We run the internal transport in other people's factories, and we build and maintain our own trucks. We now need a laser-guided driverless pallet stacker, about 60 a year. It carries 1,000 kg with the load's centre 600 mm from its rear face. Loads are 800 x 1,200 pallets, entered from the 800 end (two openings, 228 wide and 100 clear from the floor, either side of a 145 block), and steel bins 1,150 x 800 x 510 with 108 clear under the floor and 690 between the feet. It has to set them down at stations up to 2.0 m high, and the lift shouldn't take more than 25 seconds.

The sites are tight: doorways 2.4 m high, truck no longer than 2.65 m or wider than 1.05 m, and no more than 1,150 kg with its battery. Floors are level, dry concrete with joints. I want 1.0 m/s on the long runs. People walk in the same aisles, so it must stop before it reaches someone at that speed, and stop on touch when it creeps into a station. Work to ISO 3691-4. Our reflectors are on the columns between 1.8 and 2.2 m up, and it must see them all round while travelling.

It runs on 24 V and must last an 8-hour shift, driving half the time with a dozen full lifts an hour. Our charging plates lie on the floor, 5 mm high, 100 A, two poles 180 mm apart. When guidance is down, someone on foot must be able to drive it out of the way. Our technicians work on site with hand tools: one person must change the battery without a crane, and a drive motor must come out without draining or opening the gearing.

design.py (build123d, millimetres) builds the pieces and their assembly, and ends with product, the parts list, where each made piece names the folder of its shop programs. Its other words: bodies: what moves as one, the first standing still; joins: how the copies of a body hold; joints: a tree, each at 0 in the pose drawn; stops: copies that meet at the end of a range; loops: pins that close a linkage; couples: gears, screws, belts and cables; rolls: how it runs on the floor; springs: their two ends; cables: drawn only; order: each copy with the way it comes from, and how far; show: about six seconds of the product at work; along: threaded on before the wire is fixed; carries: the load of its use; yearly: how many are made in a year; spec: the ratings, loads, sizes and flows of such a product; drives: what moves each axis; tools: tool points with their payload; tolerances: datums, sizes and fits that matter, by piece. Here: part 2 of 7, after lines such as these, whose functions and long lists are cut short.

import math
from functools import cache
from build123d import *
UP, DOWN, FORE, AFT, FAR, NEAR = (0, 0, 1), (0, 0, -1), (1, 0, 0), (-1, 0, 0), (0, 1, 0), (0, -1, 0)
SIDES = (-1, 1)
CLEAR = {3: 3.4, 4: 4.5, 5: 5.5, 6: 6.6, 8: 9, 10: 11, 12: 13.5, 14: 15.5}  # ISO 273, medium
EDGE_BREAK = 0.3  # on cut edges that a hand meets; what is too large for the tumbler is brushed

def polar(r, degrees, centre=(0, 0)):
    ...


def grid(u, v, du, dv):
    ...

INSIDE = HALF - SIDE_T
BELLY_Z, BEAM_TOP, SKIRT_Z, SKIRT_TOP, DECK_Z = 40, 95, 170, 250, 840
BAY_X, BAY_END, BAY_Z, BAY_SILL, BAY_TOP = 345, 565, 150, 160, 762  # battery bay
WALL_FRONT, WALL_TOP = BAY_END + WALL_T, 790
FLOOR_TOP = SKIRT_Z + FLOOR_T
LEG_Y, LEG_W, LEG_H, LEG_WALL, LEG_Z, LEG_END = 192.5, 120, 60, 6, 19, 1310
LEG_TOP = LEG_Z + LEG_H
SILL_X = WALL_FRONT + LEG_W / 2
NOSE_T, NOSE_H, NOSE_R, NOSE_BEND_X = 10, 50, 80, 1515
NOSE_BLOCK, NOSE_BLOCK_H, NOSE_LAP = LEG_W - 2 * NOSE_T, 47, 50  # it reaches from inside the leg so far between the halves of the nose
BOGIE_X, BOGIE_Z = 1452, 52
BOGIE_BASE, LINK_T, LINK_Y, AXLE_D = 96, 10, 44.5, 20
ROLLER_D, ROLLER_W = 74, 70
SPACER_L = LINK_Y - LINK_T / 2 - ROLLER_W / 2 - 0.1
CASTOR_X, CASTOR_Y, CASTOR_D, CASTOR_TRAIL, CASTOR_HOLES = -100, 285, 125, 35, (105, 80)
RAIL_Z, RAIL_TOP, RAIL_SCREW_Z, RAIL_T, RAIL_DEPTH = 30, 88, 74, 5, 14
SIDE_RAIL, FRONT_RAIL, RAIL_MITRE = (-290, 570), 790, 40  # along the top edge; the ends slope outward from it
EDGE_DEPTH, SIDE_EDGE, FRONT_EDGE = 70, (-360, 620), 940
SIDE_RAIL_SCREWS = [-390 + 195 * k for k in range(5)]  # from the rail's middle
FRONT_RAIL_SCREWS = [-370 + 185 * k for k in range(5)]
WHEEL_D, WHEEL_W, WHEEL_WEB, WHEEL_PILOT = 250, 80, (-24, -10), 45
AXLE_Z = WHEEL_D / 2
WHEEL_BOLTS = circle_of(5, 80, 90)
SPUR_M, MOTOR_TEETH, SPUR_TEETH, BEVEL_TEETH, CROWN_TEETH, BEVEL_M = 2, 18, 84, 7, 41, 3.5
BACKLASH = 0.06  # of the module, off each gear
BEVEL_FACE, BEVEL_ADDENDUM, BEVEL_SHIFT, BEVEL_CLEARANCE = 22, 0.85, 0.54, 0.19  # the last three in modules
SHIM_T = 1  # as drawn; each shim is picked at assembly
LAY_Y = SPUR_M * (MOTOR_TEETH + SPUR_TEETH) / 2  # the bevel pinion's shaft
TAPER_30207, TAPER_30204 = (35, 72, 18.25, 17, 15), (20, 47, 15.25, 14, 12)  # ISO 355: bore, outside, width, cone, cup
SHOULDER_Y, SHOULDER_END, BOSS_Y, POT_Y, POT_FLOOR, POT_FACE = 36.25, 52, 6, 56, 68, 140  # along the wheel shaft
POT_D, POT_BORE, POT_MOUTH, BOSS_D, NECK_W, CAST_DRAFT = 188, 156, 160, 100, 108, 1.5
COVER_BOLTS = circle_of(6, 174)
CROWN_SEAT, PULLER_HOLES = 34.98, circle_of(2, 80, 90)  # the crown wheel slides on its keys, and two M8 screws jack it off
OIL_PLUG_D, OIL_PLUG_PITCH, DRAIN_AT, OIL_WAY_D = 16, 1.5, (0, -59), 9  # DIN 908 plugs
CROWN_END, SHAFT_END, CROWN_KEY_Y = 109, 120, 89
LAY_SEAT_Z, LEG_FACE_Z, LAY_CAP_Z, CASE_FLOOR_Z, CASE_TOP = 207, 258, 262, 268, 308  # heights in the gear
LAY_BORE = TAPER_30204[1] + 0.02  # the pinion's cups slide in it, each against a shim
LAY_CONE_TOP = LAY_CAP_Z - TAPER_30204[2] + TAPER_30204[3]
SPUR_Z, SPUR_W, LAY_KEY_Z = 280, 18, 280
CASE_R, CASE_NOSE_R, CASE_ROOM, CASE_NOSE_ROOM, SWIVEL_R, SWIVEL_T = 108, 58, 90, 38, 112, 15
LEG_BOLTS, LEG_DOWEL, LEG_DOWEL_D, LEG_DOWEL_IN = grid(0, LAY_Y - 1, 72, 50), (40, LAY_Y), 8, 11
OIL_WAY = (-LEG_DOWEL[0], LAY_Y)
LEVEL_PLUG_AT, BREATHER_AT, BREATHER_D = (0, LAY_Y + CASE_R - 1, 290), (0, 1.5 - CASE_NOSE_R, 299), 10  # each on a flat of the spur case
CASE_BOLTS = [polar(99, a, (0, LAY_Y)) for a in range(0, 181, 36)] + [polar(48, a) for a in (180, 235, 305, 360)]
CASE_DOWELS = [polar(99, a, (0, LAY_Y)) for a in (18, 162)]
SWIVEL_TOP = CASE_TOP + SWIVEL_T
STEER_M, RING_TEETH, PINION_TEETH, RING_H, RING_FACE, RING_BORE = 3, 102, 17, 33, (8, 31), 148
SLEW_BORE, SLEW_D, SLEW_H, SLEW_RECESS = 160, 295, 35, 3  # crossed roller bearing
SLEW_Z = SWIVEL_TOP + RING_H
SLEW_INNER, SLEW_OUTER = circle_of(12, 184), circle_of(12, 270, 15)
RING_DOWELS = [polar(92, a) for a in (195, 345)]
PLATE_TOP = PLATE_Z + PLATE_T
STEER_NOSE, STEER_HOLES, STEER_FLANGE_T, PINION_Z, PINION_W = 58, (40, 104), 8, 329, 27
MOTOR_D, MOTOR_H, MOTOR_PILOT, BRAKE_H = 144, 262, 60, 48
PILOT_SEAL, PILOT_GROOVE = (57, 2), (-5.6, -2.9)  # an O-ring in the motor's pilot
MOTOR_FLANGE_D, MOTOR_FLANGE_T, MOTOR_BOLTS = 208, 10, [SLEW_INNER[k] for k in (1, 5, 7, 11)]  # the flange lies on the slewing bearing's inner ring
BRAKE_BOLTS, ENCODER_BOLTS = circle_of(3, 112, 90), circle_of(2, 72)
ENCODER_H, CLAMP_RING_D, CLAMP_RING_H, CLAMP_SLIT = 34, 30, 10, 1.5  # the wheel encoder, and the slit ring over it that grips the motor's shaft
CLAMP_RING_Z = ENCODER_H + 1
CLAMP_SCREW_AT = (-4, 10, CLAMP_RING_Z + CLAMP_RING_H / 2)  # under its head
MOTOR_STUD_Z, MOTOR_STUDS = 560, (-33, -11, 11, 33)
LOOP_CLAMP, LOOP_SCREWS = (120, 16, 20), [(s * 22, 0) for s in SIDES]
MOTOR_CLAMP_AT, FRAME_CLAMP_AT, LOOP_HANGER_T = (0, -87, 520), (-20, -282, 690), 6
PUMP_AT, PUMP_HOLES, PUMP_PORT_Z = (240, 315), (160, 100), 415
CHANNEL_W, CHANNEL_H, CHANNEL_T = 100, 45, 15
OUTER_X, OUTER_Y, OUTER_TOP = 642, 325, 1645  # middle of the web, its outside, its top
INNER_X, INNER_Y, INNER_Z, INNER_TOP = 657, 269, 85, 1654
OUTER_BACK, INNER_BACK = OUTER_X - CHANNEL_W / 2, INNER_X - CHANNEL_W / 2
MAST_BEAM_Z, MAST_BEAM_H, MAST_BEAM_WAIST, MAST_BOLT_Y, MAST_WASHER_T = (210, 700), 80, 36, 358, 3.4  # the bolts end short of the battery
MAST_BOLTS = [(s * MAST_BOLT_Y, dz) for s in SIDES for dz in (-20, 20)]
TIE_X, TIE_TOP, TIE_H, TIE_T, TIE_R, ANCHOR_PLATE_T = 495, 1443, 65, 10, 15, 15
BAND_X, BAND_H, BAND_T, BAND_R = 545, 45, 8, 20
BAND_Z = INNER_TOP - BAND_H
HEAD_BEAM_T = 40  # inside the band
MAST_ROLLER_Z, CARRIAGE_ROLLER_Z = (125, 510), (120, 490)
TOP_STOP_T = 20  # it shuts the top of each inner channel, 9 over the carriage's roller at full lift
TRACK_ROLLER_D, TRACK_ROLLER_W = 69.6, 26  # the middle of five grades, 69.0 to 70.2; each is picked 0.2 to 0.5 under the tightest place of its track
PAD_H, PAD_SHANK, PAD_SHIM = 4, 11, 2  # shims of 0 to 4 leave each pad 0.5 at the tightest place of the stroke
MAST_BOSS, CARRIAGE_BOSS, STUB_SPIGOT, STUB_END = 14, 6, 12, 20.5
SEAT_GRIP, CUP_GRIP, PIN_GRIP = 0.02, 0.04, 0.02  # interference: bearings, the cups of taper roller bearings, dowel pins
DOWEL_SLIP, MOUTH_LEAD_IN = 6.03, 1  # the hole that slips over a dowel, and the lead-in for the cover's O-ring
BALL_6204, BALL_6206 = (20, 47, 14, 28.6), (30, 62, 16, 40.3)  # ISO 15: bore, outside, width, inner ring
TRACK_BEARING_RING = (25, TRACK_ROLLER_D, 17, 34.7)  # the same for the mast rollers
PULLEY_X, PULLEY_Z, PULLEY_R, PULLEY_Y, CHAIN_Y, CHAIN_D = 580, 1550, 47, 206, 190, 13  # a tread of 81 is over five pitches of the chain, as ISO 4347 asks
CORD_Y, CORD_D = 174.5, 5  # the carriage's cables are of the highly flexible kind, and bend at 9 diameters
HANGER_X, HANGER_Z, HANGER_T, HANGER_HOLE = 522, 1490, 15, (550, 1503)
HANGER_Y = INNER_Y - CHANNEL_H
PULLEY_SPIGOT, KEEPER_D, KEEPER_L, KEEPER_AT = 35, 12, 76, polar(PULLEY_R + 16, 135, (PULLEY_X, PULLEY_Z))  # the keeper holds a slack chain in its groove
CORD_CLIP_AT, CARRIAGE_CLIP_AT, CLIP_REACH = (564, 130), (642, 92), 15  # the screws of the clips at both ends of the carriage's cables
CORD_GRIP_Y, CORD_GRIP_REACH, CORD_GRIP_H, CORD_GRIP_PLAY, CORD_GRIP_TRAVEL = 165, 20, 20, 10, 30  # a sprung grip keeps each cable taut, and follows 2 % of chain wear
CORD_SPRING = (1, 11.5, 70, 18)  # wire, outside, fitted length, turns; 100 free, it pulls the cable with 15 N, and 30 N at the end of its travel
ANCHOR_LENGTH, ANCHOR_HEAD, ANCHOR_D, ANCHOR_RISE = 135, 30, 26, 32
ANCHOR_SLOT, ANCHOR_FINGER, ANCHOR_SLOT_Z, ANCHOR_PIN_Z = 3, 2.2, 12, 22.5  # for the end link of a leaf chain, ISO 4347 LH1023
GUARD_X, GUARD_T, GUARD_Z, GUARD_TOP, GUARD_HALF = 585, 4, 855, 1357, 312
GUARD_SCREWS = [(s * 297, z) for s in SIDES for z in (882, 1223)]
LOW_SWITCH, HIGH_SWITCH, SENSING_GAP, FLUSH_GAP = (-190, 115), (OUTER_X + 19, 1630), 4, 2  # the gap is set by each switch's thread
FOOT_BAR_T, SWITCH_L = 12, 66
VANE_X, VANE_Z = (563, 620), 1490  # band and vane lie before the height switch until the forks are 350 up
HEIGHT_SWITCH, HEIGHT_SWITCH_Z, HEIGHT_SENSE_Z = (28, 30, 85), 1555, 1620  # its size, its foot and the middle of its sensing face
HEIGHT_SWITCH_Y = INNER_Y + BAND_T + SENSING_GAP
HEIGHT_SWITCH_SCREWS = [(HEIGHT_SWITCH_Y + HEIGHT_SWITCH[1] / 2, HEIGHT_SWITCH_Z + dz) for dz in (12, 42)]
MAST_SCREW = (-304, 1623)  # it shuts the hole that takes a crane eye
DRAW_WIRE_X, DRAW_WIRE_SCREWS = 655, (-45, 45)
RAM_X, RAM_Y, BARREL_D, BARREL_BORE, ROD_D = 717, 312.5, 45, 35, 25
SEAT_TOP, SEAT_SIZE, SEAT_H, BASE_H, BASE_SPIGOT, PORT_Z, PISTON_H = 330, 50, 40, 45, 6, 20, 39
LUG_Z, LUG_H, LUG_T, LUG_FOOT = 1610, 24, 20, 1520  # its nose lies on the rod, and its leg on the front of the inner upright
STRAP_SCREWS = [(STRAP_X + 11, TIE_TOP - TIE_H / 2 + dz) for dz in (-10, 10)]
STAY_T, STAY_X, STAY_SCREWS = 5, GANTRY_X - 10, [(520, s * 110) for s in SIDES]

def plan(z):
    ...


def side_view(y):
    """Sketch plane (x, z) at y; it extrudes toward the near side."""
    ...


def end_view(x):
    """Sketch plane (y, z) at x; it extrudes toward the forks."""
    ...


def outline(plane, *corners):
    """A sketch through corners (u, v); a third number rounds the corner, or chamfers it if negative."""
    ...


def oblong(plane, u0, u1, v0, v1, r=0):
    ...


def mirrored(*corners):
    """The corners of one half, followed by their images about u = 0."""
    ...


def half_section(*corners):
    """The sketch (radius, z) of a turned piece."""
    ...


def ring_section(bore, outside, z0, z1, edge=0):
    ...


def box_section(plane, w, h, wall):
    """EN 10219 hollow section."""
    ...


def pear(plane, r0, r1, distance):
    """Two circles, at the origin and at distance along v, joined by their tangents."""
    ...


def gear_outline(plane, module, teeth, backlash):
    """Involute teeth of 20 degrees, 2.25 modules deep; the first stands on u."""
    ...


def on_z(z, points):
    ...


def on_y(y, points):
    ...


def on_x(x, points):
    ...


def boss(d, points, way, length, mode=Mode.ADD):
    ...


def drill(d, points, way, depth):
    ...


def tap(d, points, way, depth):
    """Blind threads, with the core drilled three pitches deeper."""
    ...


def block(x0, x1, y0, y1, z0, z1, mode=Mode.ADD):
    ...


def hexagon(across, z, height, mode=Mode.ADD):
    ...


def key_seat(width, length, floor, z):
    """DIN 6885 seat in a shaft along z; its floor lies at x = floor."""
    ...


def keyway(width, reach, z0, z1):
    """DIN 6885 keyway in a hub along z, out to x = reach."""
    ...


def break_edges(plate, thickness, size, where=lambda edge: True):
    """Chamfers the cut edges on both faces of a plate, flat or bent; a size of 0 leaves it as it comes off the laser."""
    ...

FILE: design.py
@cache
def make_leg():
    with BuildPart() as leg:
        extrude(box_section(end_view(0), LEG_W, LEG_H, LEG_WALL), LEG_END - BAY_X)
        chamfer(leg.faces().filter_by(Axis.X).edges(), EDGE_BREAK)
    return leg.part


@cache
def make_side_sill():
    with BuildPart() as sill:
        extrude(box_section(side_view(0), LEG_W, LEG_H, LEG_WALL), (INSIDE - LEG_Y - LEG_W / 2) / 2, both=True)
    return sill.part


def make_middle_sill():
    with BuildPart() as sill:
        extrude(box_section(side_view(0), LEG_W, LEG_H, LEG_WALL), LEG_Y - LEG_W / 2, both=True)
        drill(5, [(DRAW_WIRE_X - SILL_X, y, LEG_H / 2) for y in DRAW_WIRE_SCREWS], DOWN, LEG_WALL)
    return sill.part


@cache
def make_leg_nose():
    """Half of the rolled loop round the load rollers."""
    inside = LEG_W / 2 - NOSE_T
    centre, sweep = (NOSE_BEND_X, inside - NOSE_R), math.degrees(math.acos(1 - inside / NOSE_R))
    arc = lambda r: [polar(r, 90 - k * sweep / 2, centre) for k in range(3)]
    with BuildPart() as nose:
        with BuildSketch():
            with BuildLine():
                ThreePointArc(*arc(NOSE_R))
                Line(arc(NOSE_R)[2], arc(NOSE_R + NOSE_T)[2])
                ThreePointArc(*arc(NOSE_R + NOSE_T))
                Polyline((NOSE_BEND_X, LEG_W / 2), (LEG_END, LEG_W / 2), (LEG_END, inside), (NOSE_BEND_X, inside))
            make_face()
        extrude(amount=NOSE_H / 2, both=True, dir=UP)
        drill(AXLE_D + 0.5, [(BOGIE_X, LEG_W / 2, 0)], NEAR, NOSE_T)  # the bogie swings loosely in it
    return nose.part


@cache
def make_nose_block():
    with BuildPart() as plug:
        block(-NOSE_BLOCK / 2, NOSE_BLOCK / 2, -NOSE_BLOCK / 2, NOSE_BLOCK / 2, 0, NOSE_BLOCK_H)
    return plug.part


def clip_body(cable):
    extrude(oblong(plan(0), -7, 7, -7, CLIP_REACH + 9, 3), 14)
    drill(cable, [(-7, CLIP_REACH, 7)], FORE, 14)


@cache
def make_cable_clip():
    with BuildPart() as clip:
        clip_body(8)
        drill(5, [(0, 0, 0)], UP, 10)
    return clip.part


@cache
def make_cord_clip():
    with BuildPart() as clip:
        clip_body(CORD_D)
        drill(CLEAR[5], [(0, 0, 0)], UP, 14)
    return clip.part


@cache
def make_cord_grip():
    """It stands on the shoulder of its guide, and grips the upright cable beside it."""
    with BuildPart() as grip:
        extrude(oblong(plan(0), -CORD_GRIP_REACH - 7, 8, -8, 8, 3), CORD_GRIP_H)
        drill(CORD_D, [(-CORD_GRIP_REACH, 0, 0)], UP, CORD_GRIP_H)
        drill(6, [(0, 0, 0)], UP, 14)
    return grip.part


@cache
def make_cord_spring():
    """Its ends are ground; their closed turns are left out"""
    wire, outside, length, turns = CORD_SPRING
    with BuildPart() as spring:
        with BuildLine():
            coil = Helix(length / turns, length, (outside - wire) / 2)
        with BuildSketch(Plane(coil @ 0, z_dir=coil % 0)):
            Circle(wire / 2)
        sweep(path=coil, is_frenet=True)
        split(bisect_by=plan(0.01))
        split(bisect_by=plan(length - 0.01), keep=Keep.BOTTOM)
    return spring.part


@cache
def make_grommet(hole, wall):
    """The wall lies on z = 0."""
    r, bore = hole / 2, hole / 2 - 2.5
    with BuildPart() as grommet:
        revolve(half_section((bore, -2.5), (r + 2, -2.5, 1), (r + 2, 0), (r, 0), (r, wall), (r + 2, wall), (r + 2, wall + 2.5, 1), (bore, wall + 2.5)), Axis.Z)
    return grommet.part


# ---- Load bogies and castors

def link_holes():
    return [(-BOGIE_BASE / 2, ROLLER_D / 2), (0, BOGIE_Z), (BOGIE_BASE / 2, ROLLER_D / 2)]


@cache
def make_bogie_link():
    end, low = BOGIE_BASE / 2 + 20, ROLLER_D / 2
    with BuildPart() as link:
        extrude(outline(side_view(LINK_T / 2), *mirrored((end, low - 18, 12), (end, low + 18, 8), (BOGIE_BASE / 2 - 8, low + 18, 10), (14, BOGIE_Z + 18, 10))), LINK_T)
        drill(AXLE_D, on_y(LINK_T / 2, link_holes()), NEAR, LINK_T)
        drill(5, [(x, 0, 0) for x, z in link_holes()], UP, 2 * BOGIE_Z)
    return link.part


def cross_pinned(length, d):
    with BuildPart() as pin:
        revolve(ring_section(0, d, -length / 2, length / 2, 1), Axis.Z)
        drill(5, [(0, -d, s * LINK_Y) for s in SIDES], FAR, 2 * d)
    return pin.part


@cache
def make_roller_axle():
    return cross_pinned(2 * LINK_Y + LINK_T, AXLE_D)


@cache
def make_bogie_pivot():
    return cross_pinned(LEG_W, AXLE_D - 0.06)


@cache
def make_roller_spacer():
    with BuildPart() as spacer:
        revolve(ring_section(AXLE_D + 0.2, 27, 0, SPACER_L, 0.3), Axis.Z)
    return spacer.part


@cache
def make_load_roller():
    half, seat = ROLLER_W / 2, (BALL_6204[1] - SEAT_GRIP) / 2
    with BuildPart() as roller:
        revolve(half_section((seat, -half), (ROLLER_D / 2, -half, 3), (ROLLER_D / 2, half, 3), (seat, half), (seat, half - 14), (20, half - 14), (20, 14 - half), (seat, 14 - half)), Axis.Z)
    return roller.part


@cache
def make_castor_plate():
    with BuildPart() as plate:
        extrude(oblong(plan(0), -67, 67, -55, 55, 10), -6)
        revolve(half_section((0, -6), (27, -6), (27, -14), (10, -14), (10, -22.1), (16, -22.1), (16, -26), (0, -26)), Axis.Z)
        drill(CLEAR[8], on_z(0, grid(0, 0, *CASTOR_HOLES)), DOWN, 6)
    return plate.part


@cache
def make_castor_fork():
    # Drawn at its loaded height, without the rubber spring that keeps the weight on the drive wheel
    axle = CASTOR_D / 2 - SKIRT_Z
    with BuildPart() as fork:
        extrude(outline(side_view(32), (-34, -14), (34, -14), (CASTOR_TRAIL + 18, axle - 16, 14), (CASTOR_TRAIL - 18, axle - 16, 14), (-34, -40)), 64)
        block(-40, 70, -27, 27, axle - 20, -22, Mode.SUBTRACT)
        drill(20.1, [(0, 0, 0)], DOWN, 23)
        boss(20, [(CASTOR_TRAIL, 32, axle)], NEAR, 64)
        for s in SIDES:
            boss(28, [(CASTOR_TRAIL, s * 25.1, axle)], (0, s, 0), 3)
    return fork.part


@cache
def make_castor_wheel():
    with BuildPart() as wheel:
        revolve(half_section((10.03, -25), (CASTOR_D / 2, -25, 6), (CASTOR_D / 2, 25, 6), (10.03, 25)), Axis.Z)
    return wheel.part


# ---- Bumper

def rail_corners():
    """Outward and up: a screw flange over a C-slot that holds the rubber's foot."""
    top = RAIL_Z + 30
    return [(0, RAIL_Z), (RAIL_DEPTH, RAIL_Z), (RAIL_DEPTH, RAIL_Z + 9), (RAIL_DEPTH - 3, RAIL_Z + 9), (RAIL_DEPTH - 3, RAIL_Z + 4), (4, RAIL_Z + 4), (4, top - 4),
            (RAIL_DEPTH - 3, top - 4), (RAIL_DEPTH - 3, top - 9), (RAIL_DEPTH, top - 9), (RAIL_DEPTH, top - 1), (RAIL_T, top + 3), (RAIL_T, RAIL_TOP - 2), (RAIL_T - 2, RAIL_TOP), (0, RAIL_TOP)]


def bumper_rail(length, screws):
    with BuildPart() as rail:
        extrude(outline(end_view(0), *rail_corners()), length / 2 + RAIL_TOP, both=True)
        for s in SIDES:
            split(bisect_by=Plane((s * length / 2, 0, RAIL_TOP), z_dir=(s, 0, math.tan(math.radians(RAIL_MITRE)))), keep=Keep.BOTTOM)
        drill(CLEAR[5], [(x, RAIL_T, RAIL_SCREW_Z) for x in screws], NEAR, RAIL_T)
    return rail.part


@cache
def make_side_rail():
    return bumper_rail(SIDE_RAIL[1] - SIDE_RAIL[0], SIDE_RAIL_SCREWS)


def make_front_rail():
    return bumper_rail(FRONT_RAIL, FRONT_RAIL_SCREWS)


def switching_edge(length):
    low, top, lip = RAIL_Z - 10, RAIL_Z + 28, RAIL_DEPTH - 3
    with BuildPart() as edge:
        extrude(outline(end_view(-length / 2), (4, RAIL_Z + 4), (lip, RAIL_Z + 4), (lip, RAIL_Z + 9), (RAIL_DEPTH, RAIL_Z + 9), (RAIL_DEPTH, low), (EDGE_DEPTH, low, 16), (EDGE_DEPTH, top, 18),
                        (RAIL_DEPTH, top), (RAIL_DEPTH, RAIL_Z + 21), (lip, RAIL_Z + 21), (lip, RAIL_Z + 26), (4, RAIL_Z + 26)), length)
        extrude(oblong(end_view(4 - length / 2), RAIL_DEPTH + 6, EDGE_DEPTH - 5, low + 5, top - 5, 12), length - 8, mode=Mode.SUBTRACT)
    return edge.part


@cache
def make_side_edge():
    return switching_edge(SIDE_EDGE[1] - SIDE_EDGE[0])


def make_front_edge():
    return switching_edge(FRONT_EDGE)


# ---- Drive unit. Pieces on the wheel shaft are built along z, which is the vehicle's y.

def make_drive_tyre():
    with BuildPart() as tyre:
        revolve(half_section((103, -WHEEL_W / 2), (WHEEL_D / 2, -WHEEL_W / 2, 5), (WHEEL_D / 2, WHEEL_W / 2, 5), (103, WHEEL_W / 2)), Axis.Z)
    return tyre.part


def make_wheel_centre():
    back, face = WHEEL_WEB
    with BuildPart() as centre:
        revolve(half_section((WHEEL_PILOT / 2, back), (95, back, 5), (95, -WHEEL_W / 2), (103, -WHEEL_W / 2), (103, WHEEL_W / 2), (95, WHEEL_W / 2), (95, face, 5), (WHEEL_PILOT / 2, face, -1)), Axis.Z)
        drill(CLEAR[10], on_z(back, WHEEL_BOLTS), UP, face - back)
    return centre.part


def make_wheel_shaft():
    face, pilot, seat = WHEEL_WEB[1], WHEEL_PILOT / 2 - 0.02, (TAPER_30207[0] + 1.5 * SEAT_GRIP) / 2
    cone, seat_end = SHOULDER_Y - TAPER_30207[2], SHOULDER_END + TAPER_30207[2]
    with BuildPart() as shaft:
        revolve(half_section((0, face - 10), (pilot, face - 10, -1), (pilot, face), (52, face, -1), (52, face + 12, -1), (25, face + 12), (25, cone, -1.5), (seat, cone),
                             (seat, seat_end), (CROWN_SEAT / 2, seat_end), (CROWN_SEAT / 2, CROWN_END - 3, -1), (13.8, CROWN_END - 3), (13.8, CROWN_END), (15, CROWN_END), (15, SHAFT_END, -1.2), (0, SHAFT_END)), Axis.Z)
        for s in SIDES:
            key_seat(10, 32, s * (TAPER_30207[0] / 2 - 5), CROWN_KEY_Y - 1)
        drill(10, on_z(face, WHEEL_BOLTS), UP, 12)
    return shaft.part


def bevel_cone(teeth, mate, height, share=1):
    """A point (radius, distance from the apex along the axis) that stands so many modules over the pitch cone, at this share of the cone distance."""
    cone, length = math.atan2(teeth, mate), BEVEL_M * math.hypot(teeth, mate) / 2
    return share * (length * math.sin(cone) + height * BEVEL_M * math.cos(cone)), share * (length * math.cos(cone) - height * BEVEL_M * math.sin(cone))


BEVEL_TOE = 1 - BEVEL_FACE / (BEVEL_M * math.hypot(BEVEL_TEETH, CROWN_TEETH) / 2)
BEVEL_ROOT = -BEVEL_ADDENDUM - BEVEL_CLEARANCE


def bevel_tooth(teeth, mate, shift):
    """An involute tooth of 20 degrees, laid out on the back cone; it stands on x, and the apex is the origin, with the gear above it."""
    cone = math.atan2(teeth, mate)
    pitch_r = teeth / 2 / math.cos(cone)
    base_r = pitch_r * math.cos(math.radians(20))
    involute = lambda r: math.tan(a := math.acos(min(base_r / r, 1))) - a
    half = lambda h: ((math.pi / 2 + 2 * shift * math.tan(math.radians(20)) - BACKLASH) / (2 * pitch_r) + involute(pitch_r) - involute(pitch_r + h)) / math.cos(cone)
    foot, tip = BEVEL_ROOT + shift - 0.3, BEVEL_ADDENDUM + shift
    low = max(base_r - pitch_r, foot + 0.1)
    pitch_line = Vector(math.sin(cone), 0, math.cos(cone))

    def point(h, s, share):
        r, z = bevel_cone(teeth, mate, h)
        ray = Vector(*polar(r, s * math.degrees(half(h))), z)
        return ray * share * math.hypot(*bevel_cone(teeth, mate, 0)) / ray.dot(pitch_line)

    def profile(share):
        flanks = [[point(low + (tip - low) * (k / 4) ** 1.5, s, share) for k in range(5)] for s in SIDES]
        feet = [point(foot, s, share) for s in SIDES]
        lines = [(flanks[0][-1], flanks[1][-1]), (flanks[1][0], feet[1]), feet, (feet[0], flanks[0][0])]
        return Face(Wire([*map(Edge.make_spline, flanks), *[Edge.make_line(*ends) for ends in lines]]))

    with BuildPart() as tooth:
        loft([profile(BEVEL_TOE + 0.005), profile(0.995)], ruled=True)
    return tooth.part


def make_crown_wheel():
    # Its spiral teeth are drawn straight
    back = SHOULDER_END + TAPER_30207[2] + SHIM_T
    heel, toe = (bevel_cone(CROWN_TEETH, BEVEL_TEETH, BEVEL_ROOT - BEVEL_SHIFT, share) for share in (1.02, BEVEL_TOE - 0.01))
    tooth = bevel_tooth(CROWN_TEETH, BEVEL_TEETH, -BEVEL_SHIFT)
    with BuildPart() as wheel:
        revolve(half_section((17.5, back), (24, back), (24, back + 3), (heel[0], back + 3), (heel[0], LAY_Y - heel[1]), (toe[0], LAY_Y - toe[1]), (toe[0] - 4, back + 15),
                             (28, back + 15), (28, CROWN_END), (17.5, CROWN_END)), Axis.Z)
        add([Rot(0, 0, 90 + 360 * (k + 0.5) / CROWN_TEETH) * Pos(0, 0, LAY_Y) * Rot(180, 0, 0) * tooth for k in range(CROWN_TEETH)])
        for s in SIDES:
            keyway(10, s * 20.8, back, CROWN_END)
        drill(8, on_z(back + 3, PULLER_HOLES), UP, 12)
    return wheel.part


def make_bevel_pinion():
    # Its spiral teeth are drawn straight
    collar, top, seat = LAY_SEAT_Z + TAPER_30204[2] - TAPER_30204[3], SPUR_Z + SPUR_W, (TAPER_30204[0] + SEAT_GRIP) / 2
    heel, toe = (bevel_cone(BEVEL_TEETH, CROWN_TEETH, BEVEL_ROOT + BEVEL_SHIFT, share) for share in (1.04, BEVEL_TOE - 0.01))
    tooth = bevel_tooth(BEVEL_TEETH, CROWN_TEETH, BEVEL_SHIFT)
    with BuildPart() as shaft:
        revolve(half_section((0, AXLE_Z + toe[1]), (toe[0], AXLE_Z + toe[1]), (heel[0], AXLE_Z + heel[1]), (13, AXLE_Z + heel[1] + 2), (13, collar), (seat, collar),
                             (seat, LAY_CAP_Z - 2), (10, LAY_CAP_Z - 2), (10, top - 1), (8.5, top - 1), (8.5, top + 7), (0, top + 7)), Axis.Z)
        add([Rot(0, 0, 360 * k / BEVEL_TEETH - 90) * Pos(0, 0, AXLE_Z) * tooth for k in range(BEVEL_TEETH)])
        key_seat(6, 28, 6.5, LAY_KEY_Z)
    return shaft.part


def gear_leg_core(stock=0, prints=0):
    """The section of the sand inside the pot and the boss."""
    draft = math.tan(math.radians(CAST_DRAFT))
    low, high = BOSS_Y - stock - prints, POT_FACE + stock + prints
    radius = lambda z: POT_BORE / 2 - (POT_FACE - z) * draft
    return half_section((0, low), (28 - (POT_FLOOR - low) * draft, low), (28, POT_FLOOR), (radius(POT_FLOOR), POT_FLOOR, 4), (radius(high), high), (0, high))


def gear_leg_casting(stock=0):
    """The pot for the crown wheel, its boss and its neck, drawn out of the sand along the wheel shaft; stock lies on the faces that are machined."""
    draft = math.tan(math.radians(CAST_DRAFT))
    neck = LEG_FACE_Z - AXLE_Z + 5
    with BuildPart() as casting:
        with BuildSketch(plan(POT_FACE + stock)) as sketch:
            Circle(POT_D / 2 + stock * draft)
            Rectangle(NECK_W + 2 * stock * draft, neck, align=(Align.CENTER, Align.MIN))
            fillet(sketch.vertices().filter_by(lambda v: 0 < v.Y < neck - 1), 12)
        extrude(amount=POT_Y - POT_FACE - stock, taper=CAST_DRAFT)
        revolve(half_section((0, BOSS_Y - stock), (BOSS_D / 2 - (POT_Y - BOSS_Y + stock) * draft, BOSS_Y - stock), (BOSS_D / 2, POT_Y, 6), (BOSS_D / 2 + 10, POT_Y), (0, POT_Y + 1)), Axis.Z)
        revolve(gear_leg_core(stock), Axis.Z, mode=Mode.SUBTRACT)
    return casting.part


def make_gear_leg():
    top, seat = LEG_FACE_Z - AXLE_Z, TAPER_30207[1] - CUP_GRIP
    with BuildPart() as leg:
        add(gear_leg_casting())
        block(-POT_D, POT_D, top, POT_D, 0, POT_FACE, Mode.SUBTRACT)
        revolve(half_section((0, POT_FACE - 10), (POT_MOUTH / 2, POT_FACE - 10), (POT_MOUTH / 2, POT_FACE - MOUTH_LEAD_IN), (POT_MOUTH / 2 + MOUTH_LEAD_IN, POT_FACE), (0, POT_FACE)), Axis.Z, mode=Mode.SUBTRACT)
        drill(62, [(0, 0, 0)], UP, POT_FLOOR)
        drill(seat, [(0, 0, 0)], UP, SHOULDER_Y)
        drill(seat, [(0, 0, SHOULDER_END)], UP, POT_FLOOR)
        drill(LAY_BORE, [(0, top, LAY_Y)], NEAR, LEG_FACE_Z - LAY_SEAT_Z + SHIM_T)
        drill(40, [(0, top, LAY_Y)], NEAR, top - 70)
        drill(OIL_WAY_D, [(-OIL_WAY[0], top, OIL_WAY[1])], NEAR, top - 55)
        tap(6, on_z(POT_FACE, COVER_BOLTS), DOWN, 14)
        tap(10, on_y(top, LEG_BOLTS), NEAR, 18)
        drill(LEG_DOWEL_D - PIN_GRIP, [(-LEG_DOWEL[0], top, LEG_DOWEL[1])], NEAR, LEG_DOWEL_IN + 1)
        drill(LEG_DOWEL_D - 0.2, [(-LEG_DOWEL[0], top, LEG_DOWEL[1])], NEAR, LEG_DOWEL_IN + 4)
    return leg.part


def make_gear_cover():
    spigot = POT_MOUTH / 2 - 0.03
    with BuildPart() as cover:
        revolve(half_section((0, -4), (68, -4), (68, -9.5), (spigot, -9.5, -1), (spigot, -6.5), (77.6, -6.5), (77.6, -2.5), (spigot, -2.5), (spigot, 0), (POT_D / 2, 0), (POT_D / 2, 8, -1), (0, 8)), Axis.Z)
        drill(CLEAR[6], on_z(0, COVER_BOLTS), UP, 8)
        drill(OIL_PLUG_D, on_z(-4, [DRAIN_AT]), UP, 12)
    return cover.part


@cache
def make_oil_plug():
    with BuildPart() as plug:
        revolve(half_section((0, -11), (8, -11, -1), (8, 0), (10.5, 0), (10.5, 3), (0, 3)), Axis.Z)
        hexagon(8, -4, 7, Mode.SUBTRACT)
    return plug.part


def make_breather():
    with BuildPart() as breather:
        revolve(half_section((1.5, -8), (BREATHER_D / 2, -8, -0.6), (BREATHER_D / 2, 0), (7, 0), (7, 13, 2), (0, 13), (0, 9), (1.5, 9)), Axis.Z)
        hexagon(14, 0, 5)
        drill(3, [(0, 0, 0)], UP, 9)
        drill(1.5, [(0, -7, 7.5)], FAR, 14)
    return breather.part


def make_spur_case():
    """Both stages share 1.5 litres of gear oil, up to the level plug, where the spur gears dip into it. Both joint faces get a liquid gasket."""
    with BuildPart() as case:
        extrude(pear(plan(LEG_FACE_Z), CASE_NOSE_R, CASE_R, LAY_Y), CASE_TOP - LEG_FACE_Z)
        block(-CASE_R, CASE_R, BREATHER_AT[1], LEVEL_PLUG_AT[1], LEG_FACE_Z, CASE_TOP, Mode.INTERSECT)
        with BuildSketch(plan(CASE_FLOOR_Z)):
            Circle(CASE_NOSE_ROOM)
            with Locations((0, LAY_Y)):
                Circle(CASE_ROOM)
        extrude(amount=CASE_TOP - CASE_FLOOR_Z, mode=Mode.SUBTRACT)
        drill(LAY_BORE, [(0, LAY_Y, LEG_FACE_Z)], UP, LAY_CAP_Z + SHIM_T - LEG_FACE_Z)  # the upper bearing is its pilot
        drill(40, [(0, LAY_Y, LEG_FACE_Z)], UP, CASE_FLOOR_Z - LEG_FACE_Z)
        drill(OIL_WAY_D, on_z(LEG_FACE_Z, [OIL_WAY]), UP, CASE_FLOOR_Z - LEG_FACE_Z)
        drill(OIL_PLUG_D, [LEVEL_PLUG_AT], NEAR, CASE_R - CASE_ROOM + 2)
        drill(BREATHER_D, [BREATHER_AT], FAR, CASE_NOSE_R - CASE_NOSE_ROOM + 2)
        drill(CLEAR[10], on_z(LEG_FACE_Z, LEG_BOLTS), UP, CASE_FLOOR_Z - LEG_FACE_Z)
        drill(CLEAR[8], on_z(LEG_FACE_Z, CASE_BOLTS), UP, CASE_TOP - LEG_FACE_Z)
        drill(DOWEL_SLIP, on_z(CASE_TOP, CASE_DOWELS), DOWN, CASE_TOP - LEG_FACE_Z)
        drill(LEG_DOWEL_D + 0.03, on_z(CASE_FLOOR_Z, [LEG_DOWEL]), DOWN, CASE_FLOOR_Z - LEG_FACE_Z)  # with the pilot, it sets the wheel true to the steering
    return case.part


def make_swivel_plate():
    with BuildPart() as plate:
        extrude(pear(plan(0), SWIVEL_R, CASE_R, LAY_Y), SWIVEL_T)
        r = MOTOR_PILOT / 2
        revolve(half_section((0, 0), (r, 0), (r, SWIVEL_T - MOUTH_LEAD_IN), (r + MOUTH_LEAD_IN, SWIVEL_T), (0, SWIVEL_T)), Axis.Z, mode=Mode.SUBTRACT)
        drill(10, on_z(0, SLEW_INNER), UP, SWIVEL_T)
        drill(8, on_z(0, CASE_BOLTS), UP, SWIVEL_T)
        drill(6 - PIN_GRIP, on_z(0, CASE_DOWELS + RING_DOWELS), UP, SWIVEL_T)
    return plate.part


def spur_wheel_blank():
    hub = LAY_CONE_TOP + SPACER_L - SPUR_Z  # a spacer keeps it clear of the bearing's cage
    tip = SPUR_M * (SPUR_TEETH + 2) / 2
    return half_section((10, hub, -0.5), (16, hub), (16, 0, 1), (tip, 0), (tip, SPUR_W), (10, SPUR_W, -0.5))


def toothed(blank, module, teeth, z0, z1):
    """Cuts the teeth into a turned blank."""
    revolve(blank, Axis.Z)
    with BuildSketch(plan(z0)) as gaps:
        Circle(module * (teeth + 4) / 2)
    extrude(gaps.sketch - gear_outline(plan(z0), module, teeth, BACKLASH * module), z1 - z0, dir=UP, mode=Mode.SUBTRACT)


def make_spur_wheel():
    with BuildPart() as wheel:
        toothed(spur_wheel_blank(), SPUR_M, SPUR_TEETH, 0, SPUR_W)
        keyway(6, 12.8, -SPUR_W - 5, SPUR_W)
    return wheel.part


def pinion_blank(module, teeth, bore, width):
    tip = module * (teeth + 2) / 2
    return half_section((bore / 2, 0, -0.5), (tip, 0), (tip, width), (bore / 2, width, -0.5))


def make_motor_pinion():
    with BuildPart() as pinion:
        toothed(pinion_blank(SPUR_M, MOTOR_TEETH, 14, SPUR_W + 4), SPUR_M, MOTOR_TEETH, 0, SPUR_W + 4)
        keyway(5, 9.3, 0, SPUR_W + 4)
    return pinion.part


@cache
def make_steering_pinion():
    with BuildPart() as pinion:
        toothed(pinion_blank(STEER_M, PINION_TEETH, 20, PINION_W), STEER_M, PINION_TEETH, 0, PINION_W)
        keyway(6, 12.8, 0, PINION_W)
    return pinion.part


def ring_gear_blank():
    tip, (low, high), pilot = STEER_M * (RING_TEETH + 2) / 2, RING_FACE, SLEW_BORE / 2 - 0.02
    return half_section((RING_BORE / 2, 0, -1), (106, 0), (106, low), (tip, low), (tip, high), (106, high), (106, RING_H), (pilot, RING_H), (pilot, RING_H + 5, -1), (RING_BORE / 2, RING_H + 5, -1))


def make_ring_gear():
    with BuildPart() as ring:
        toothed(ring_gear_blank(), STEER_M, RING_TEETH, *RING_FACE)
        drill(CLEAR[10], on_z(0, SLEW_INNER), UP, RING_H)
        drill(DOWEL_SLIP, on_z(0, RING_DOWELS), UP, RING_H)
    return ring.part


def make_bearing_spacer():
    """Faced to measure at assembly: its length sets the play of the pinion's bearings."""
    with BuildPart() as spacer:
        revolve(ring_section(20.2, 27, 0, LAY_CAP_Z - LAY_SEAT_Z - 2 * TAPER_30204[2], 0.3), Axis.Z)
    return spacer.part


def make_wheel_bearing_spacer():
    """Faced to measure at assembly: its length sets the wheel bearings, and the nut is drawn up tight against it."""
    with BuildPart() as spacer:
        revolve(ring_section(35.2, 46, 0, SHOULDER_END - SHOULDER_Y + 2 * (TAPER_30207[2] - TAPER_30207[3]), 0.3), Axis.Z)
    return spacer.part


def slew_race(gap):
    return [(113.75 + gap, 0), (113.75 + gap, 8), (121 + gap, SLEW_H / 2), (113.75 + gap, SLEW_H - 8), (113.75 + gap, SLEW_H)]


def make_slew_outer_ring():
    with BuildPart() as ring:
        revolve(half_section(*slew_race(0.04), (SLEW_D / 2, SLEW_H, -1), (SLEW_D / 2, 0, -1)), Axis.Z)
        drill(10, on_z(0, SLEW_OUTER), UP, SLEW_H)
    return ring.part


def make_slew_inner_ring():
    with BuildPart() as ring:
        revolve(half_section(*slew_race(0), (SLEW_BORE / 2, SLEW_H, -1), (SLEW_BORE / 2, 0, -1)), Axis.Z)
        drill(CLEAR[10], on_z(0, SLEW_INNER), UP, SLEW_H)
        drill(17.5, on_z(SLEW_H, SLEW_INNER), DOWN, 11)
    return ring.part


def make_traction_motor():
    """Its flange is screwed down from above, and its pilot centres it and seals the gear: it lifts out with its pinion, and no oil is lost."""
    r, flange, pilot = MOTOR_D / 2, SLEW_Z + SLEW_H - SWIVEL_TOP, MOTOR_PILOT / 2 - 0.02
    board, pad, groove, (low, high) = MOTOR_STUD_Z - SWIVEL_TOP, MOTOR_CLAMP_AT[2] - SWIVEL_TOP, PILOT_SEAL[0] / 2, PILOT_GROOVE
    with BuildPart() as motor:
        revolve(half_section((12.55, -8), (pilot, -8, -1), (pilot, low), (groove, low), (groove, high), (pilot, high), (pilot, 0.5), (r, 0.5, -2),
                             (r, flange), (MOTOR_FLANGE_D / 2, flange), (MOTOR_FLANGE_D / 2, flange + MOTOR_FLANGE_T, -1),
                             (r - 1, flange + MOTOR_FLANGE_T), (r - 1, MOTOR_H - 70), (r, MOTOR_H - 70), (r, MOTOR_H, -2),
                             (12.55, MOTOR_H), (12.55, MOTOR_H - 25), (46, MOTOR_H - 25), (46, 25), (12.55, 25)), Axis.Z)
        block(-44, 44, -r - 6, -52, board - 14, board + 14)  # terminal board
        boss(8, [(x, -r - 6, board) for x in MOTOR_STUDS], NEAR, 14)
        block(-30, 30, MOTOR_CLAMP_AT[1], -52, pad - 8, pad + 8)  # pad for the cable clamp
        drill(5, [(x, MOTOR_CLAMP_AT[1], pad) for x, _ in LOOP_SCREWS], FAR, 14)
        with Locations(*[Rot(0, 0, a) for a in range(-20, 210, 20)]):
            block(r - 3, r + 1, -4, 4, MOTOR_H - 62, MOTOR_H - 30, Mode.SUBTRACT)  # brush vents
        drill(CLEAR[10], on_z(flange, MOTOR_BOLTS), UP, MOTOR_FLANGE_T)
        drill(6, on_z(MOTOR_H, BRAKE_BOLTS), DOWN, 16)
    return motor.part


def make_traction_rotor():
    low, top = SPUR_Z - 2 - SWIVEL_TOP, MOTOR_H + BRAKE_H + CLAMP_RING_Z + CLAMP_RING_H
    with BuildPart() as rotor:
        revolve(half_section((0, low - 3.5), (7, low - 3.5, -0.5), (7, low - 1.1), (6.7, low - 1.1), (6.7, low), (7, low), (7, low + SPUR_W + 4), (12.5, low + SPUR_W + 4), (12.5, 25.1), (20, 25.1),
                             (45.4, 45), (45.4, MOTOR_H - 80), (30, MOTOR_H - 70), (30, MOTOR_H - 25.1), (12.5, MOTOR_H - 25.1), (12.5, MOTOR_H + 0.5), (10, MOTOR_H + 0.5), (10, MOTOR_H + 26),
                             (5, MOTOR_H + 26), (5, top, -0.5), (0, top)), Axis.Z)
        key_seat(5, 16, 4, low + 11)
        key_seat(6, 20, 6.5, MOTOR_H + 13)
    return rotor.part


def make_brake_body():
    with BuildPart() as body:
        revolve(half_section((22, 9.1), (64, 9.1), (64, 16), (62, 16), (62, 17), (64, 17), (64, BRAKE_H, -2), (22, BRAKE_H)), Axis.Z)
        boss(10, on_z(0, BRAKE_BOLTS), UP, 10)
        block(-8, 8, 62, 72, 20, 40)  # hand release
        boss(8, [(0, 70, 30)], FAR, 22)
        boss(18, [(0, 90, 30)], FAR, 16)
        drill(6.4, on_z(0, BRAKE_BOLTS), UP, BRAKE_H)
        drill(4, on_z(BRAKE_H, ENCODER_BOLTS), DOWN, 10)
    return body.part


def make_brake_disc():
    with BuildPart() as disc:
        revolve(half_section((10, 0.5), (30, 0.5), (30, 0.05), (48, 0.05), (48, 9.05), (17, 9.05), (17, 24), (10, 24)), Axis.Z)
        keyway(6, 12.8, 0, 24)
    return disc.part


def make_wheel_encoder():
    with BuildPart() as body:
        extrude(oblong(plan(0), -42, 42, -8, 8, 7), 3)
        revolve(half_section((9.05, 0), (29, 0), (29, ENCODER_H, -2), (9.05, ENCODER_H), (9.05, 26), (12, 26), (12, 3), (9.05, 3)), Axis.Z)
        drill(18.1, [(0, 0, 0)], UP, 3)
        drill(CLEAR[4], on_z(0, ENCODER_BOLTS), UP, 3)
    return body.part

def make_encoder_hub():
    """It slides onto the motor's shaft by hand, and one screw draws its slit ring shut: no force goes through the bearings of motor or encoder."""
    r, top = CLAMP_RING_D / 2, CLAMP_RING_Z + CLAMP_RING_H
    with BuildPart() as hub:
        revolve(half_section((5, 0, -0.5), (9, 0), (9, 3.1), (11.95, 3.1), (11.95, 25.9), (9, 25.9), (9, CLAMP_RING_Z), (r, CLAMP_RING_Z, -0.5), (r, top, -0.5), (5, top)), Axis.Z)
        block(-CLAMP_SLIT / 2, CLAMP_SLIT / 2, 0, r, ENCODER_H, top, Mode.SUBTRACT)
        drill(8, [CLAMP_SCREW_AT], AFT, r)
        drill(CLEAR[4], [CLAMP_SCREW_AT], FORE, -CLAMP_SCREW_AT[0])
        drill(4, [(0, *CLAMP_SCREW_AT[1:])], FORE, r)
    return hub.part


def steering_flange():
    """The foot that the steering motor and the angle encoder share; the nose reaches down to the pinion."""
    extrude(oblong(plan(0), -34, 34, -62, 62, 10), STEER_FLANGE_T)
    boss(STEER_NOSE - 0.05, [(0, 0, 0)], DOWN, PLATE_TOP - PINION_Z - PINION_W - 3)
    drill(CLEAR[6], on_z(0, grid(0, 0, *STEER_HOLES)), UP, STEER_FLANGE_T)
    revolve(half_section((0, -60), (12.55, -60), (12.55, -20), (16, -20), (16, 2), (0, 2)), Axis.Z, mode=Mode.SUBTRACT)


def make_steering_motor():
    with BuildPart() as motor:
        revolve(half_section((0, 0), (33, 0), (33, 10), (40, 16), (40, 95), (38, 95), (38, 99), (40, 99), (40, 240, -2), (28, 240), (28, 270, 3), (0, 270)), Axis.Z)
        steering_flange()
    return motor.part


def make_angle_encoder():
    with BuildPart() as encoder:
        revolve(half_section((0, 0), (29, 0), (29, 70, 3), (0, 70)), Axis.Z)
        steering_flange()
    return encoder.part


@cache
def make_steering_shaft():
    low = PINION_Z - PLATE_TOP
    with BuildPart() as shaft:
        revolve(half_section((0, low - 3.5), (10, low - 3.5, -0.5), (10, low - 1.3), (9.5, low - 1.3), (9.5, low), (10, low), (10, low + PINION_W), (12.5, low + PINION_W),
                             (12.5, -19.9), (15.95, -19.9), (15.95, 1.9), (0, 1.9)), Axis.Z)
        key_seat(6, 20, 6.5, low + PINION_W / 2)
    return shaft.part


def make_pump_unit():
    port = PUMP_PORT_Z - FLOOR_TOP
    with BuildPart() as unit:
        extrude(oblong(plan(0), -92, 92, -62, 62, 10), 5)
        revolve(half_section((0, 5), (68, 5, 10), (68, port - 35), (0, port - 35)), Axis.Z)  # tank
        block(-62, 62, -62, 62, port - 35, port + 35)  # pump and valve block
        revolve(half_section((0, port + 35), (57, port + 35), (57, port + 215, 8), (0, port + 215)), Axis.Z)  # motor
        boss(8, [(0, s * 25, port + 215) for s in SIDES], UP, 18)
        boss(18, [(-62, s * 22, port - 15) for s in SIDES], AFT, 28)  # hose unions
        boss(34, [(-62, 0, port + 15)], AFT, 55)  # coil of the lowering valve
        drill(CLEAR[8], on_z(0, grid(0, 0, *PUMP_HOLES)), UP, 5)
    return unit.part


# ---- Mast. An upright is built with the outside of its web on y = 0 and its flanges toward +y.

def channel(z0, z1):
    half, inside = CHANNEL_W / 2, CHANNEL_W / 2 - CHANNEL_T
    bar = extrude(outline(plan(z0), *mirrored((half, 0), (half, CHANNEL_H), (inside, CHANNEL_H), (inside, CHANNEL_T))), z1 - z0)
    chamfer(bar.faces().filter_by(Axis.Z).edges(), EDGE_BREAK)


def make_near_outer_upright():
    with BuildPart() as upright:
        channel(LEG_TOP, OUTER_TOP)
        drill(8, [(-CHANNEL_W / 2, MAST_SCREW[0] + OUTER_Y, MAST_SCREW[1])], FORE, CHANNEL_T)
    return upright.part


def make_far_outer_upright():
    with BuildPart() as upright:
        channel(LEG_TOP, OUTER_TOP)
        drill(12, [(OUTER_X - HIGH_SWITCH[0], 0, HIGH_SWITCH[1])], FAR, CHANNEL_T)
        tap(4, [(CHANNEL_W / 2, OUTER_Y - y, z) for y, z in HEIGHT_SWITCH_SCREWS], AFT, 9)
    return upright.part


def inner_upright(s):
    with BuildPart() as upright:
        channel(INNER_Z, INNER_TOP)
        drill(25, [(s * (INNER_X - OUTER_X), 0, z) for z in MAST_ROLLER_Z], FAR, CHANNEL_T)
    return upright.part


def make_near_inner_upright():
    return inner_upright(-1)


def make_far_inner_upright():
    return inner_upright(1)


@cache
def make_carriage_stop():
    """Welded in, it keeps the channel from warping under the ram. The carriage goes in from below."""
    half = CHANNEL_W / 2 - CHANNEL_T - 1
    with BuildPart() as stop:
        extrude(outline(plan(0), *mirrored((half, 0, -3), (half, CHANNEL_H - CHANNEL_T))), -TOP_STOP_T)
    return stop.part


@cache
def make_mast_beam():
    end, pad, high, waist = INSIDE - 12, OUTER_Y - CHANNEL_H - 10, MAST_BEAM_H / 2, MAST_BEAM_WAIST / 2
    with BuildPart() as beam:
        extrude(outline(end_view(0), *mirrored((pad - 40, -waist, 40), (pad, -high), (end, -high, 8), (end, high, 8), (pad, high), (pad - 40, waist, 40))), OUTER_BACK - WALL_FRONT)
        drill(CLEAR[12], on_x(0, MAST_BOLTS), FORE, OUTER_BACK - WALL_FRONT)
    return beam.part


def bow(back, end, half, t, r):
    """The plan of a flat bar bent round the rear of the mast; half is its inside."""
    return outline(plan(0), (end, -half - t), (back, -half - t, r + t), (back, half + t, r + t), (end, half + t), (end, half), (back + t, half, r), (back + t, -half, r), (end, -half))


def make_cross_tie(edge=EDGE_BREAK):
    with BuildPart() as tie:
        extrude(bow(TIE_X, OUTER_X + CHANNEL_W / 2 - 2, OUTER_Y, TIE_T, TIE_R), -TIE_H)
        break_edges(tie, TIE_T, edge)
        for s in SIDES:
            drill(6, [(x, s * (OUTER_Y + TIE_T), z - TIE_TOP) for x, z in STRAP_SCREWS], (0, -s, 0), TIE_T)
    return tie.part


def make_anchor_plate(edge=EDGE_BREAK):
    back = TIE_X + TIE_T
    with BuildPart() as plate:
        extrude(outline(plan(0), (back, -OUTER_Y, TIE_R + 1), (OUTER_BACK, -OUTER_Y), (OUTER_BACK, -OUTER_Y + 35), (OUTER_BACK - 20, -OUTER_Y + 70), (OUTER_BACK - 20, OUTER_Y - 70),
                        (OUTER_BACK, OUTER_Y - 35), (OUTER_BACK, OUTER_Y), (back, OUTER_Y, TIE_R + 1)), -ANCHOR_PLATE_T)
        break_edges(plate, ANCHOR_PLATE_T, edge)
        drill(CLEAR[14], [(PULLEY_X - PULLEY_R, s * CHAIN_Y, 0) for s in SIDES], DOWN, ANCHOR_PLATE_T)
        drill(8, on_z(0, STAY_SCREWS), DOWN, ANCHOR_PLATE_T)
        drill(5, [(CORD_CLIP_AT[0], s * CORD_CLIP_AT[1], 0) for s in SIDES], DOWN, ANCHOR_PLATE_T)
    return plate.part


@cache
def make_cylinder_seat():
    with BuildPart() as seat:
        extrude(oblong(plan(0), -SEAT_SIZE / 2, SEAT_SIZE / 2, -SEAT_SIZE / 2, SEAT_SIZE / 2), -SEAT_H)
        drill(12.5, [(0, 0, 0)], DOWN, SEAT_H)
    return seat.part


@cache
def make_guard_boss():
    with BuildPart() as nut:
        revolve(ring_section(6, 18, 0, OUTER_BACK - GUARD_X), Axis.Z)
    return nut.part


def make_guard():
    with BuildPart() as guard:
        extrude(outline(end_view(0), *mirrored((GUARD_HALF, GUARD_Z, 8), (GUARD_HALF, GUARD_TOP - 110, 20), (GUARD_HALF - 45, GUARD_TOP, 12))), -GUARD_T)
        drill(8, on_x(0, GUARD_SCREWS), AFT, GUARD_T)
    return guard.part


def make_head_band(edge=EDGE_BREAK):
    with BuildPart() as band:
        extrude(bow(BAND_X, INNER_X + CHANNEL_W / 2 - 12, INNER_Y, BAND_T, BAND_R), BAND_H)
        break_edges(band, BAND_T, edge)
    return band.part


def make_head_beam(edge=EDGE_BREAK):
    """It takes the moment between each ram and its pulley, 1.3 kN m, off the uprights."""
    back, half = BAND_X + BAND_T, INNER_Y - 1
    with BuildPart() as beam:
        extrude(outline(plan(0), (back, -half, -BAND_R), (INNER_BACK, -half), (INNER_BACK, half), (back, half, -BAND_R)), HEAD_BEAM_T)
        break_edges(beam, HEAD_BEAM_T, edge)
    return beam.part


def make_height_vane():
    with BuildPart() as vane:
        extrude(outline(side_view(BAND_T), (VANE_X[0], VANE_Z, 4), (VANE_X[1], VANE_Z, 4), (VANE_X[1], BAND_Z), (VANE_X[0], BAND_Z)), BAND_T)
    return vane.part


def make_height_switch():
    """It lies on the rear flange of the far outer upright, and looks inward."""
    depth, width, height = HEIGHT_SWITCH
    with BuildPart() as switch:
        extrude(oblong(end_view(0), HEIGHT_SWITCH_Y, HEIGHT_SWITCH_Y + width, HEIGHT_SWITCH_Z, HEIGHT_SWITCH_Z + height, 3), -depth)
        boss(12, [(-depth / 2, HEIGHT_SWITCH_Y + width / 2, HEIGHT_SWITCH_Z)], DOWN, 12)  # plug
        drill(CLEAR[4], on_x(0, HEIGHT_SWITCH_SCREWS), AFT, depth)
    return switch.part


def make_inner_foot_bar(edge=EDGE_BREAK):
    with BuildPart() as bar:
        extrude(oblong(end_view(0), -INNER_Y + 5, INNER_Y - 5, 10, 70), -FOOT_BAR_T)
        break_edges(bar, FOOT_BAR_T, edge)
    return bar.part


@cache
def make_pulley_hanger():
    with BuildPart() as hanger:
        extrude(outline(side_view(HANGER_T / 2), (HANGER_X, HANGER_Z, 10), (INNER_BACK, HANGER_Z), (INNER_BACK, BAND_Z), (HANGER_X, BAND_Z, 10)), HANGER_T)
        drill(PULLEY_SPIGOT, [(PULLEY_X, HANGER_T / 2, PULLEY_Z)], NEAR, HANGER_T)
        drill(KEEPER_D + 0.2, on_y(HANGER_T / 2, [KEEPER_AT]), NEAR, HANGER_T)
        drill(8, on_y(HANGER_T / 2, [HANGER_HOLE]), NEAR, HANGER_T)  # for the welding jig
    return hanger.part


@cache
def make_chain_keeper():
    with BuildPart() as keeper:
        boss(KEEPER_D, [(0, 0, 0)], UP, KEEPER_L)
    return keeper.part


@cache
def make_ram_lug():
    """About the cylinder's axis, with its leg toward +y."""
    web, nose = RAM_Y - INNER_Y, ROD_D / 2 + 4
    with BuildPart() as lug:
        extrude(outline(end_view(-LUG_T / 2), (-nose, LUG_Z), (web - 3, LUG_Z, 15), (web - 3, LUG_FOOT + 40), (web + CHANNEL_H - 25, LUG_FOOT), (web + CHANNEL_H - 6, LUG_FOOT), (web + CHANNEL_H - 6, INNER_TOP),
                        (web - 8, INNER_TOP), (nose - 4, LUG_Z + LUG_H), (-nose, LUG_Z + LUG_H, 3)), LUG_T)
        drill(CLEAR[10], [(0, 0, LUG_Z)], UP, LUG_H)
    return lug.part


def roller_stub(length):
    """Its shoulder for the bearing lies on z = 0."""
    width = TRACK_BEARING_RING[2]
    with BuildPart() as stub:
        revolve(half_section((0, -length - STUB_SPIGOT), (12.45, -length - STUB_SPIGOT, -1), (12.45, -length), (16.5, -length), (16.5, 0), (12.5, 0), (12.5, width), (11.95, width),
                             (11.95, width + 1.3), (12.5, width + 1.3), (12.5, STUB_END, -0.5), (6, STUB_END), (6, STUB_END - PAD_SHANK - 1), (0, STUB_END - PAD_SHANK - 1)), Axis.Z)
    return stub.part


@cache
def make_mast_stub():
    return roller_stub(MAST_BOSS)


@cache
def make_carriage_stub():
    return roller_stub(CARRIAGE_BOSS)


@cache
def make_thrust_pad():
    """The shims under it set the play sideways, and take up its wear."""
    with BuildPart() as pad:
        revolve(half_section((0, -PAD_SHANK), (6.04, -PAD_SHANK, -0.8), (6.04, 0), (11, 0), (11, PAD_H, -1), (0, PAD_H)), Axis.Z)
    return pad.part


@cache
def make_track_roller():
    """The outer ring of a mast roller, with its rollers and seals."""
    bore, outside, width, shoulder = TRACK_BEARING_RING
    top, inside = TRACK_ROLLER_W - 2, shoulder / 2 + 0.05
    with BuildPart() as roller:
        revolve(half_section((23, -2), (outside / 2, -2, -1.5), (outside / 2, top, -1.5), (23, top), (23, width - 0.3), (inside, width - 0.3), (inside, 0.3), (23, 0.3)), Axis.Z)
    return roller.part


@cache
def make_pulley_stub():
    """Both runs of a chain bend it with 65 MPa at the fillet, under the rated load."""
    reach, width, spigot, r = HANGER_Y - PULLEY_Y, 2 * BALL_6206[2], PULLEY_SPIGOT / 2 - 0.05, BALL_6206[0] / 2
    with BuildPart() as stub:
        revolve(half_section((0, -reach - HANGER_T + 2), (spigot, -reach - HANGER_T + 2, -1), (spigot, -reach), (22, -reach), (22, -12), (19, 0), (r, 0, 1), (r, width), (14.3, width),
                             (14.3, width + 1.6), (r, width + 1.6), (r, width + 5, -0.5), (0, width + 5)), Axis.Z)
    return stub.part


@cache
def make_chain_pulley():
    """One groove for the leaf chain, midway between the bearings, and one for a cable to the carriage."""
    seat, width, rim, chain, cord = (BALL_6206[1] - SEAT_GRIP) / 2, 2 * BALL_6206[2], PULLEY_R + 6, PULLEY_Y - CHAIN_Y, PULLEY_Y - CORD_Y
    tread, groove = PULLEY_R - CHAIN_D / 2, PULLEY_R - CORD_D / 2
    with BuildPart() as pulley:
        revolve(half_section((28, -3), (38, -3, -1), (38, 3), (rim, 3, -1), (rim, chain - 8.5), (tread, chain - 8.5), (tread, chain + 8.5), (rim, chain + 8.5), (rim, cord - 3),
                             (groove, cord - 3), (groove, cord + 3), (rim, cord + 3), (rim, 39, -1), (seat, 39, -0.5), (seat, width + 2.15), (32.5, width + 2.15),
                             (32.5, width), (seat, width), (seat, 0), (28, 0)), Axis.Z)
    return pulley.part


@cache
def make_chain_anchor():
    r = ANCHOR_D / 2
    with BuildPart() as anchor:
        revolve(half_section((0, -ANCHOR_LENGTH), (7, -ANCHOR_LENGTH, -1.5), (7, 0), (r, 0, -1), (r, ANCHOR_HEAD, -1), (0, ANCHOR_HEAD)), Axis.Z)
        with Locations(*[(0, s * (ANCHOR_FINGER + ANCHOR_SLOT) / 2) for s in SIDES]):
            block(-r, r, -ANCHOR_SLOT / 2, ANCHOR_SLOT / 2, ANCHOR_SLOT_Z, ANCHOR_HEAD, Mode.SUBTRACT)  # each takes one plate of the chain's end link
        drill(DOWEL_SLIP, [(0, -r, ANCHOR_PIN_Z)], FAR, ANCHOR_D)
    return anchor.part


@cache
def make_chain_pin():
    """Its head bears on z = 0."""
    r, groove = 2.98, -ANCHOR_D - 0.1
    with BuildPart() as pin:
        revolve(half_section((0, 2), (5, 2, -0.5), (5, 0), (r, 0), (r, groove), (2.85, groove), (2.85, groove - 0.8), (r, groove - 0.8), (r, groove - 2.4, -0.5), (0, groove - 2.4)), Axis.Z)
    return pin.part
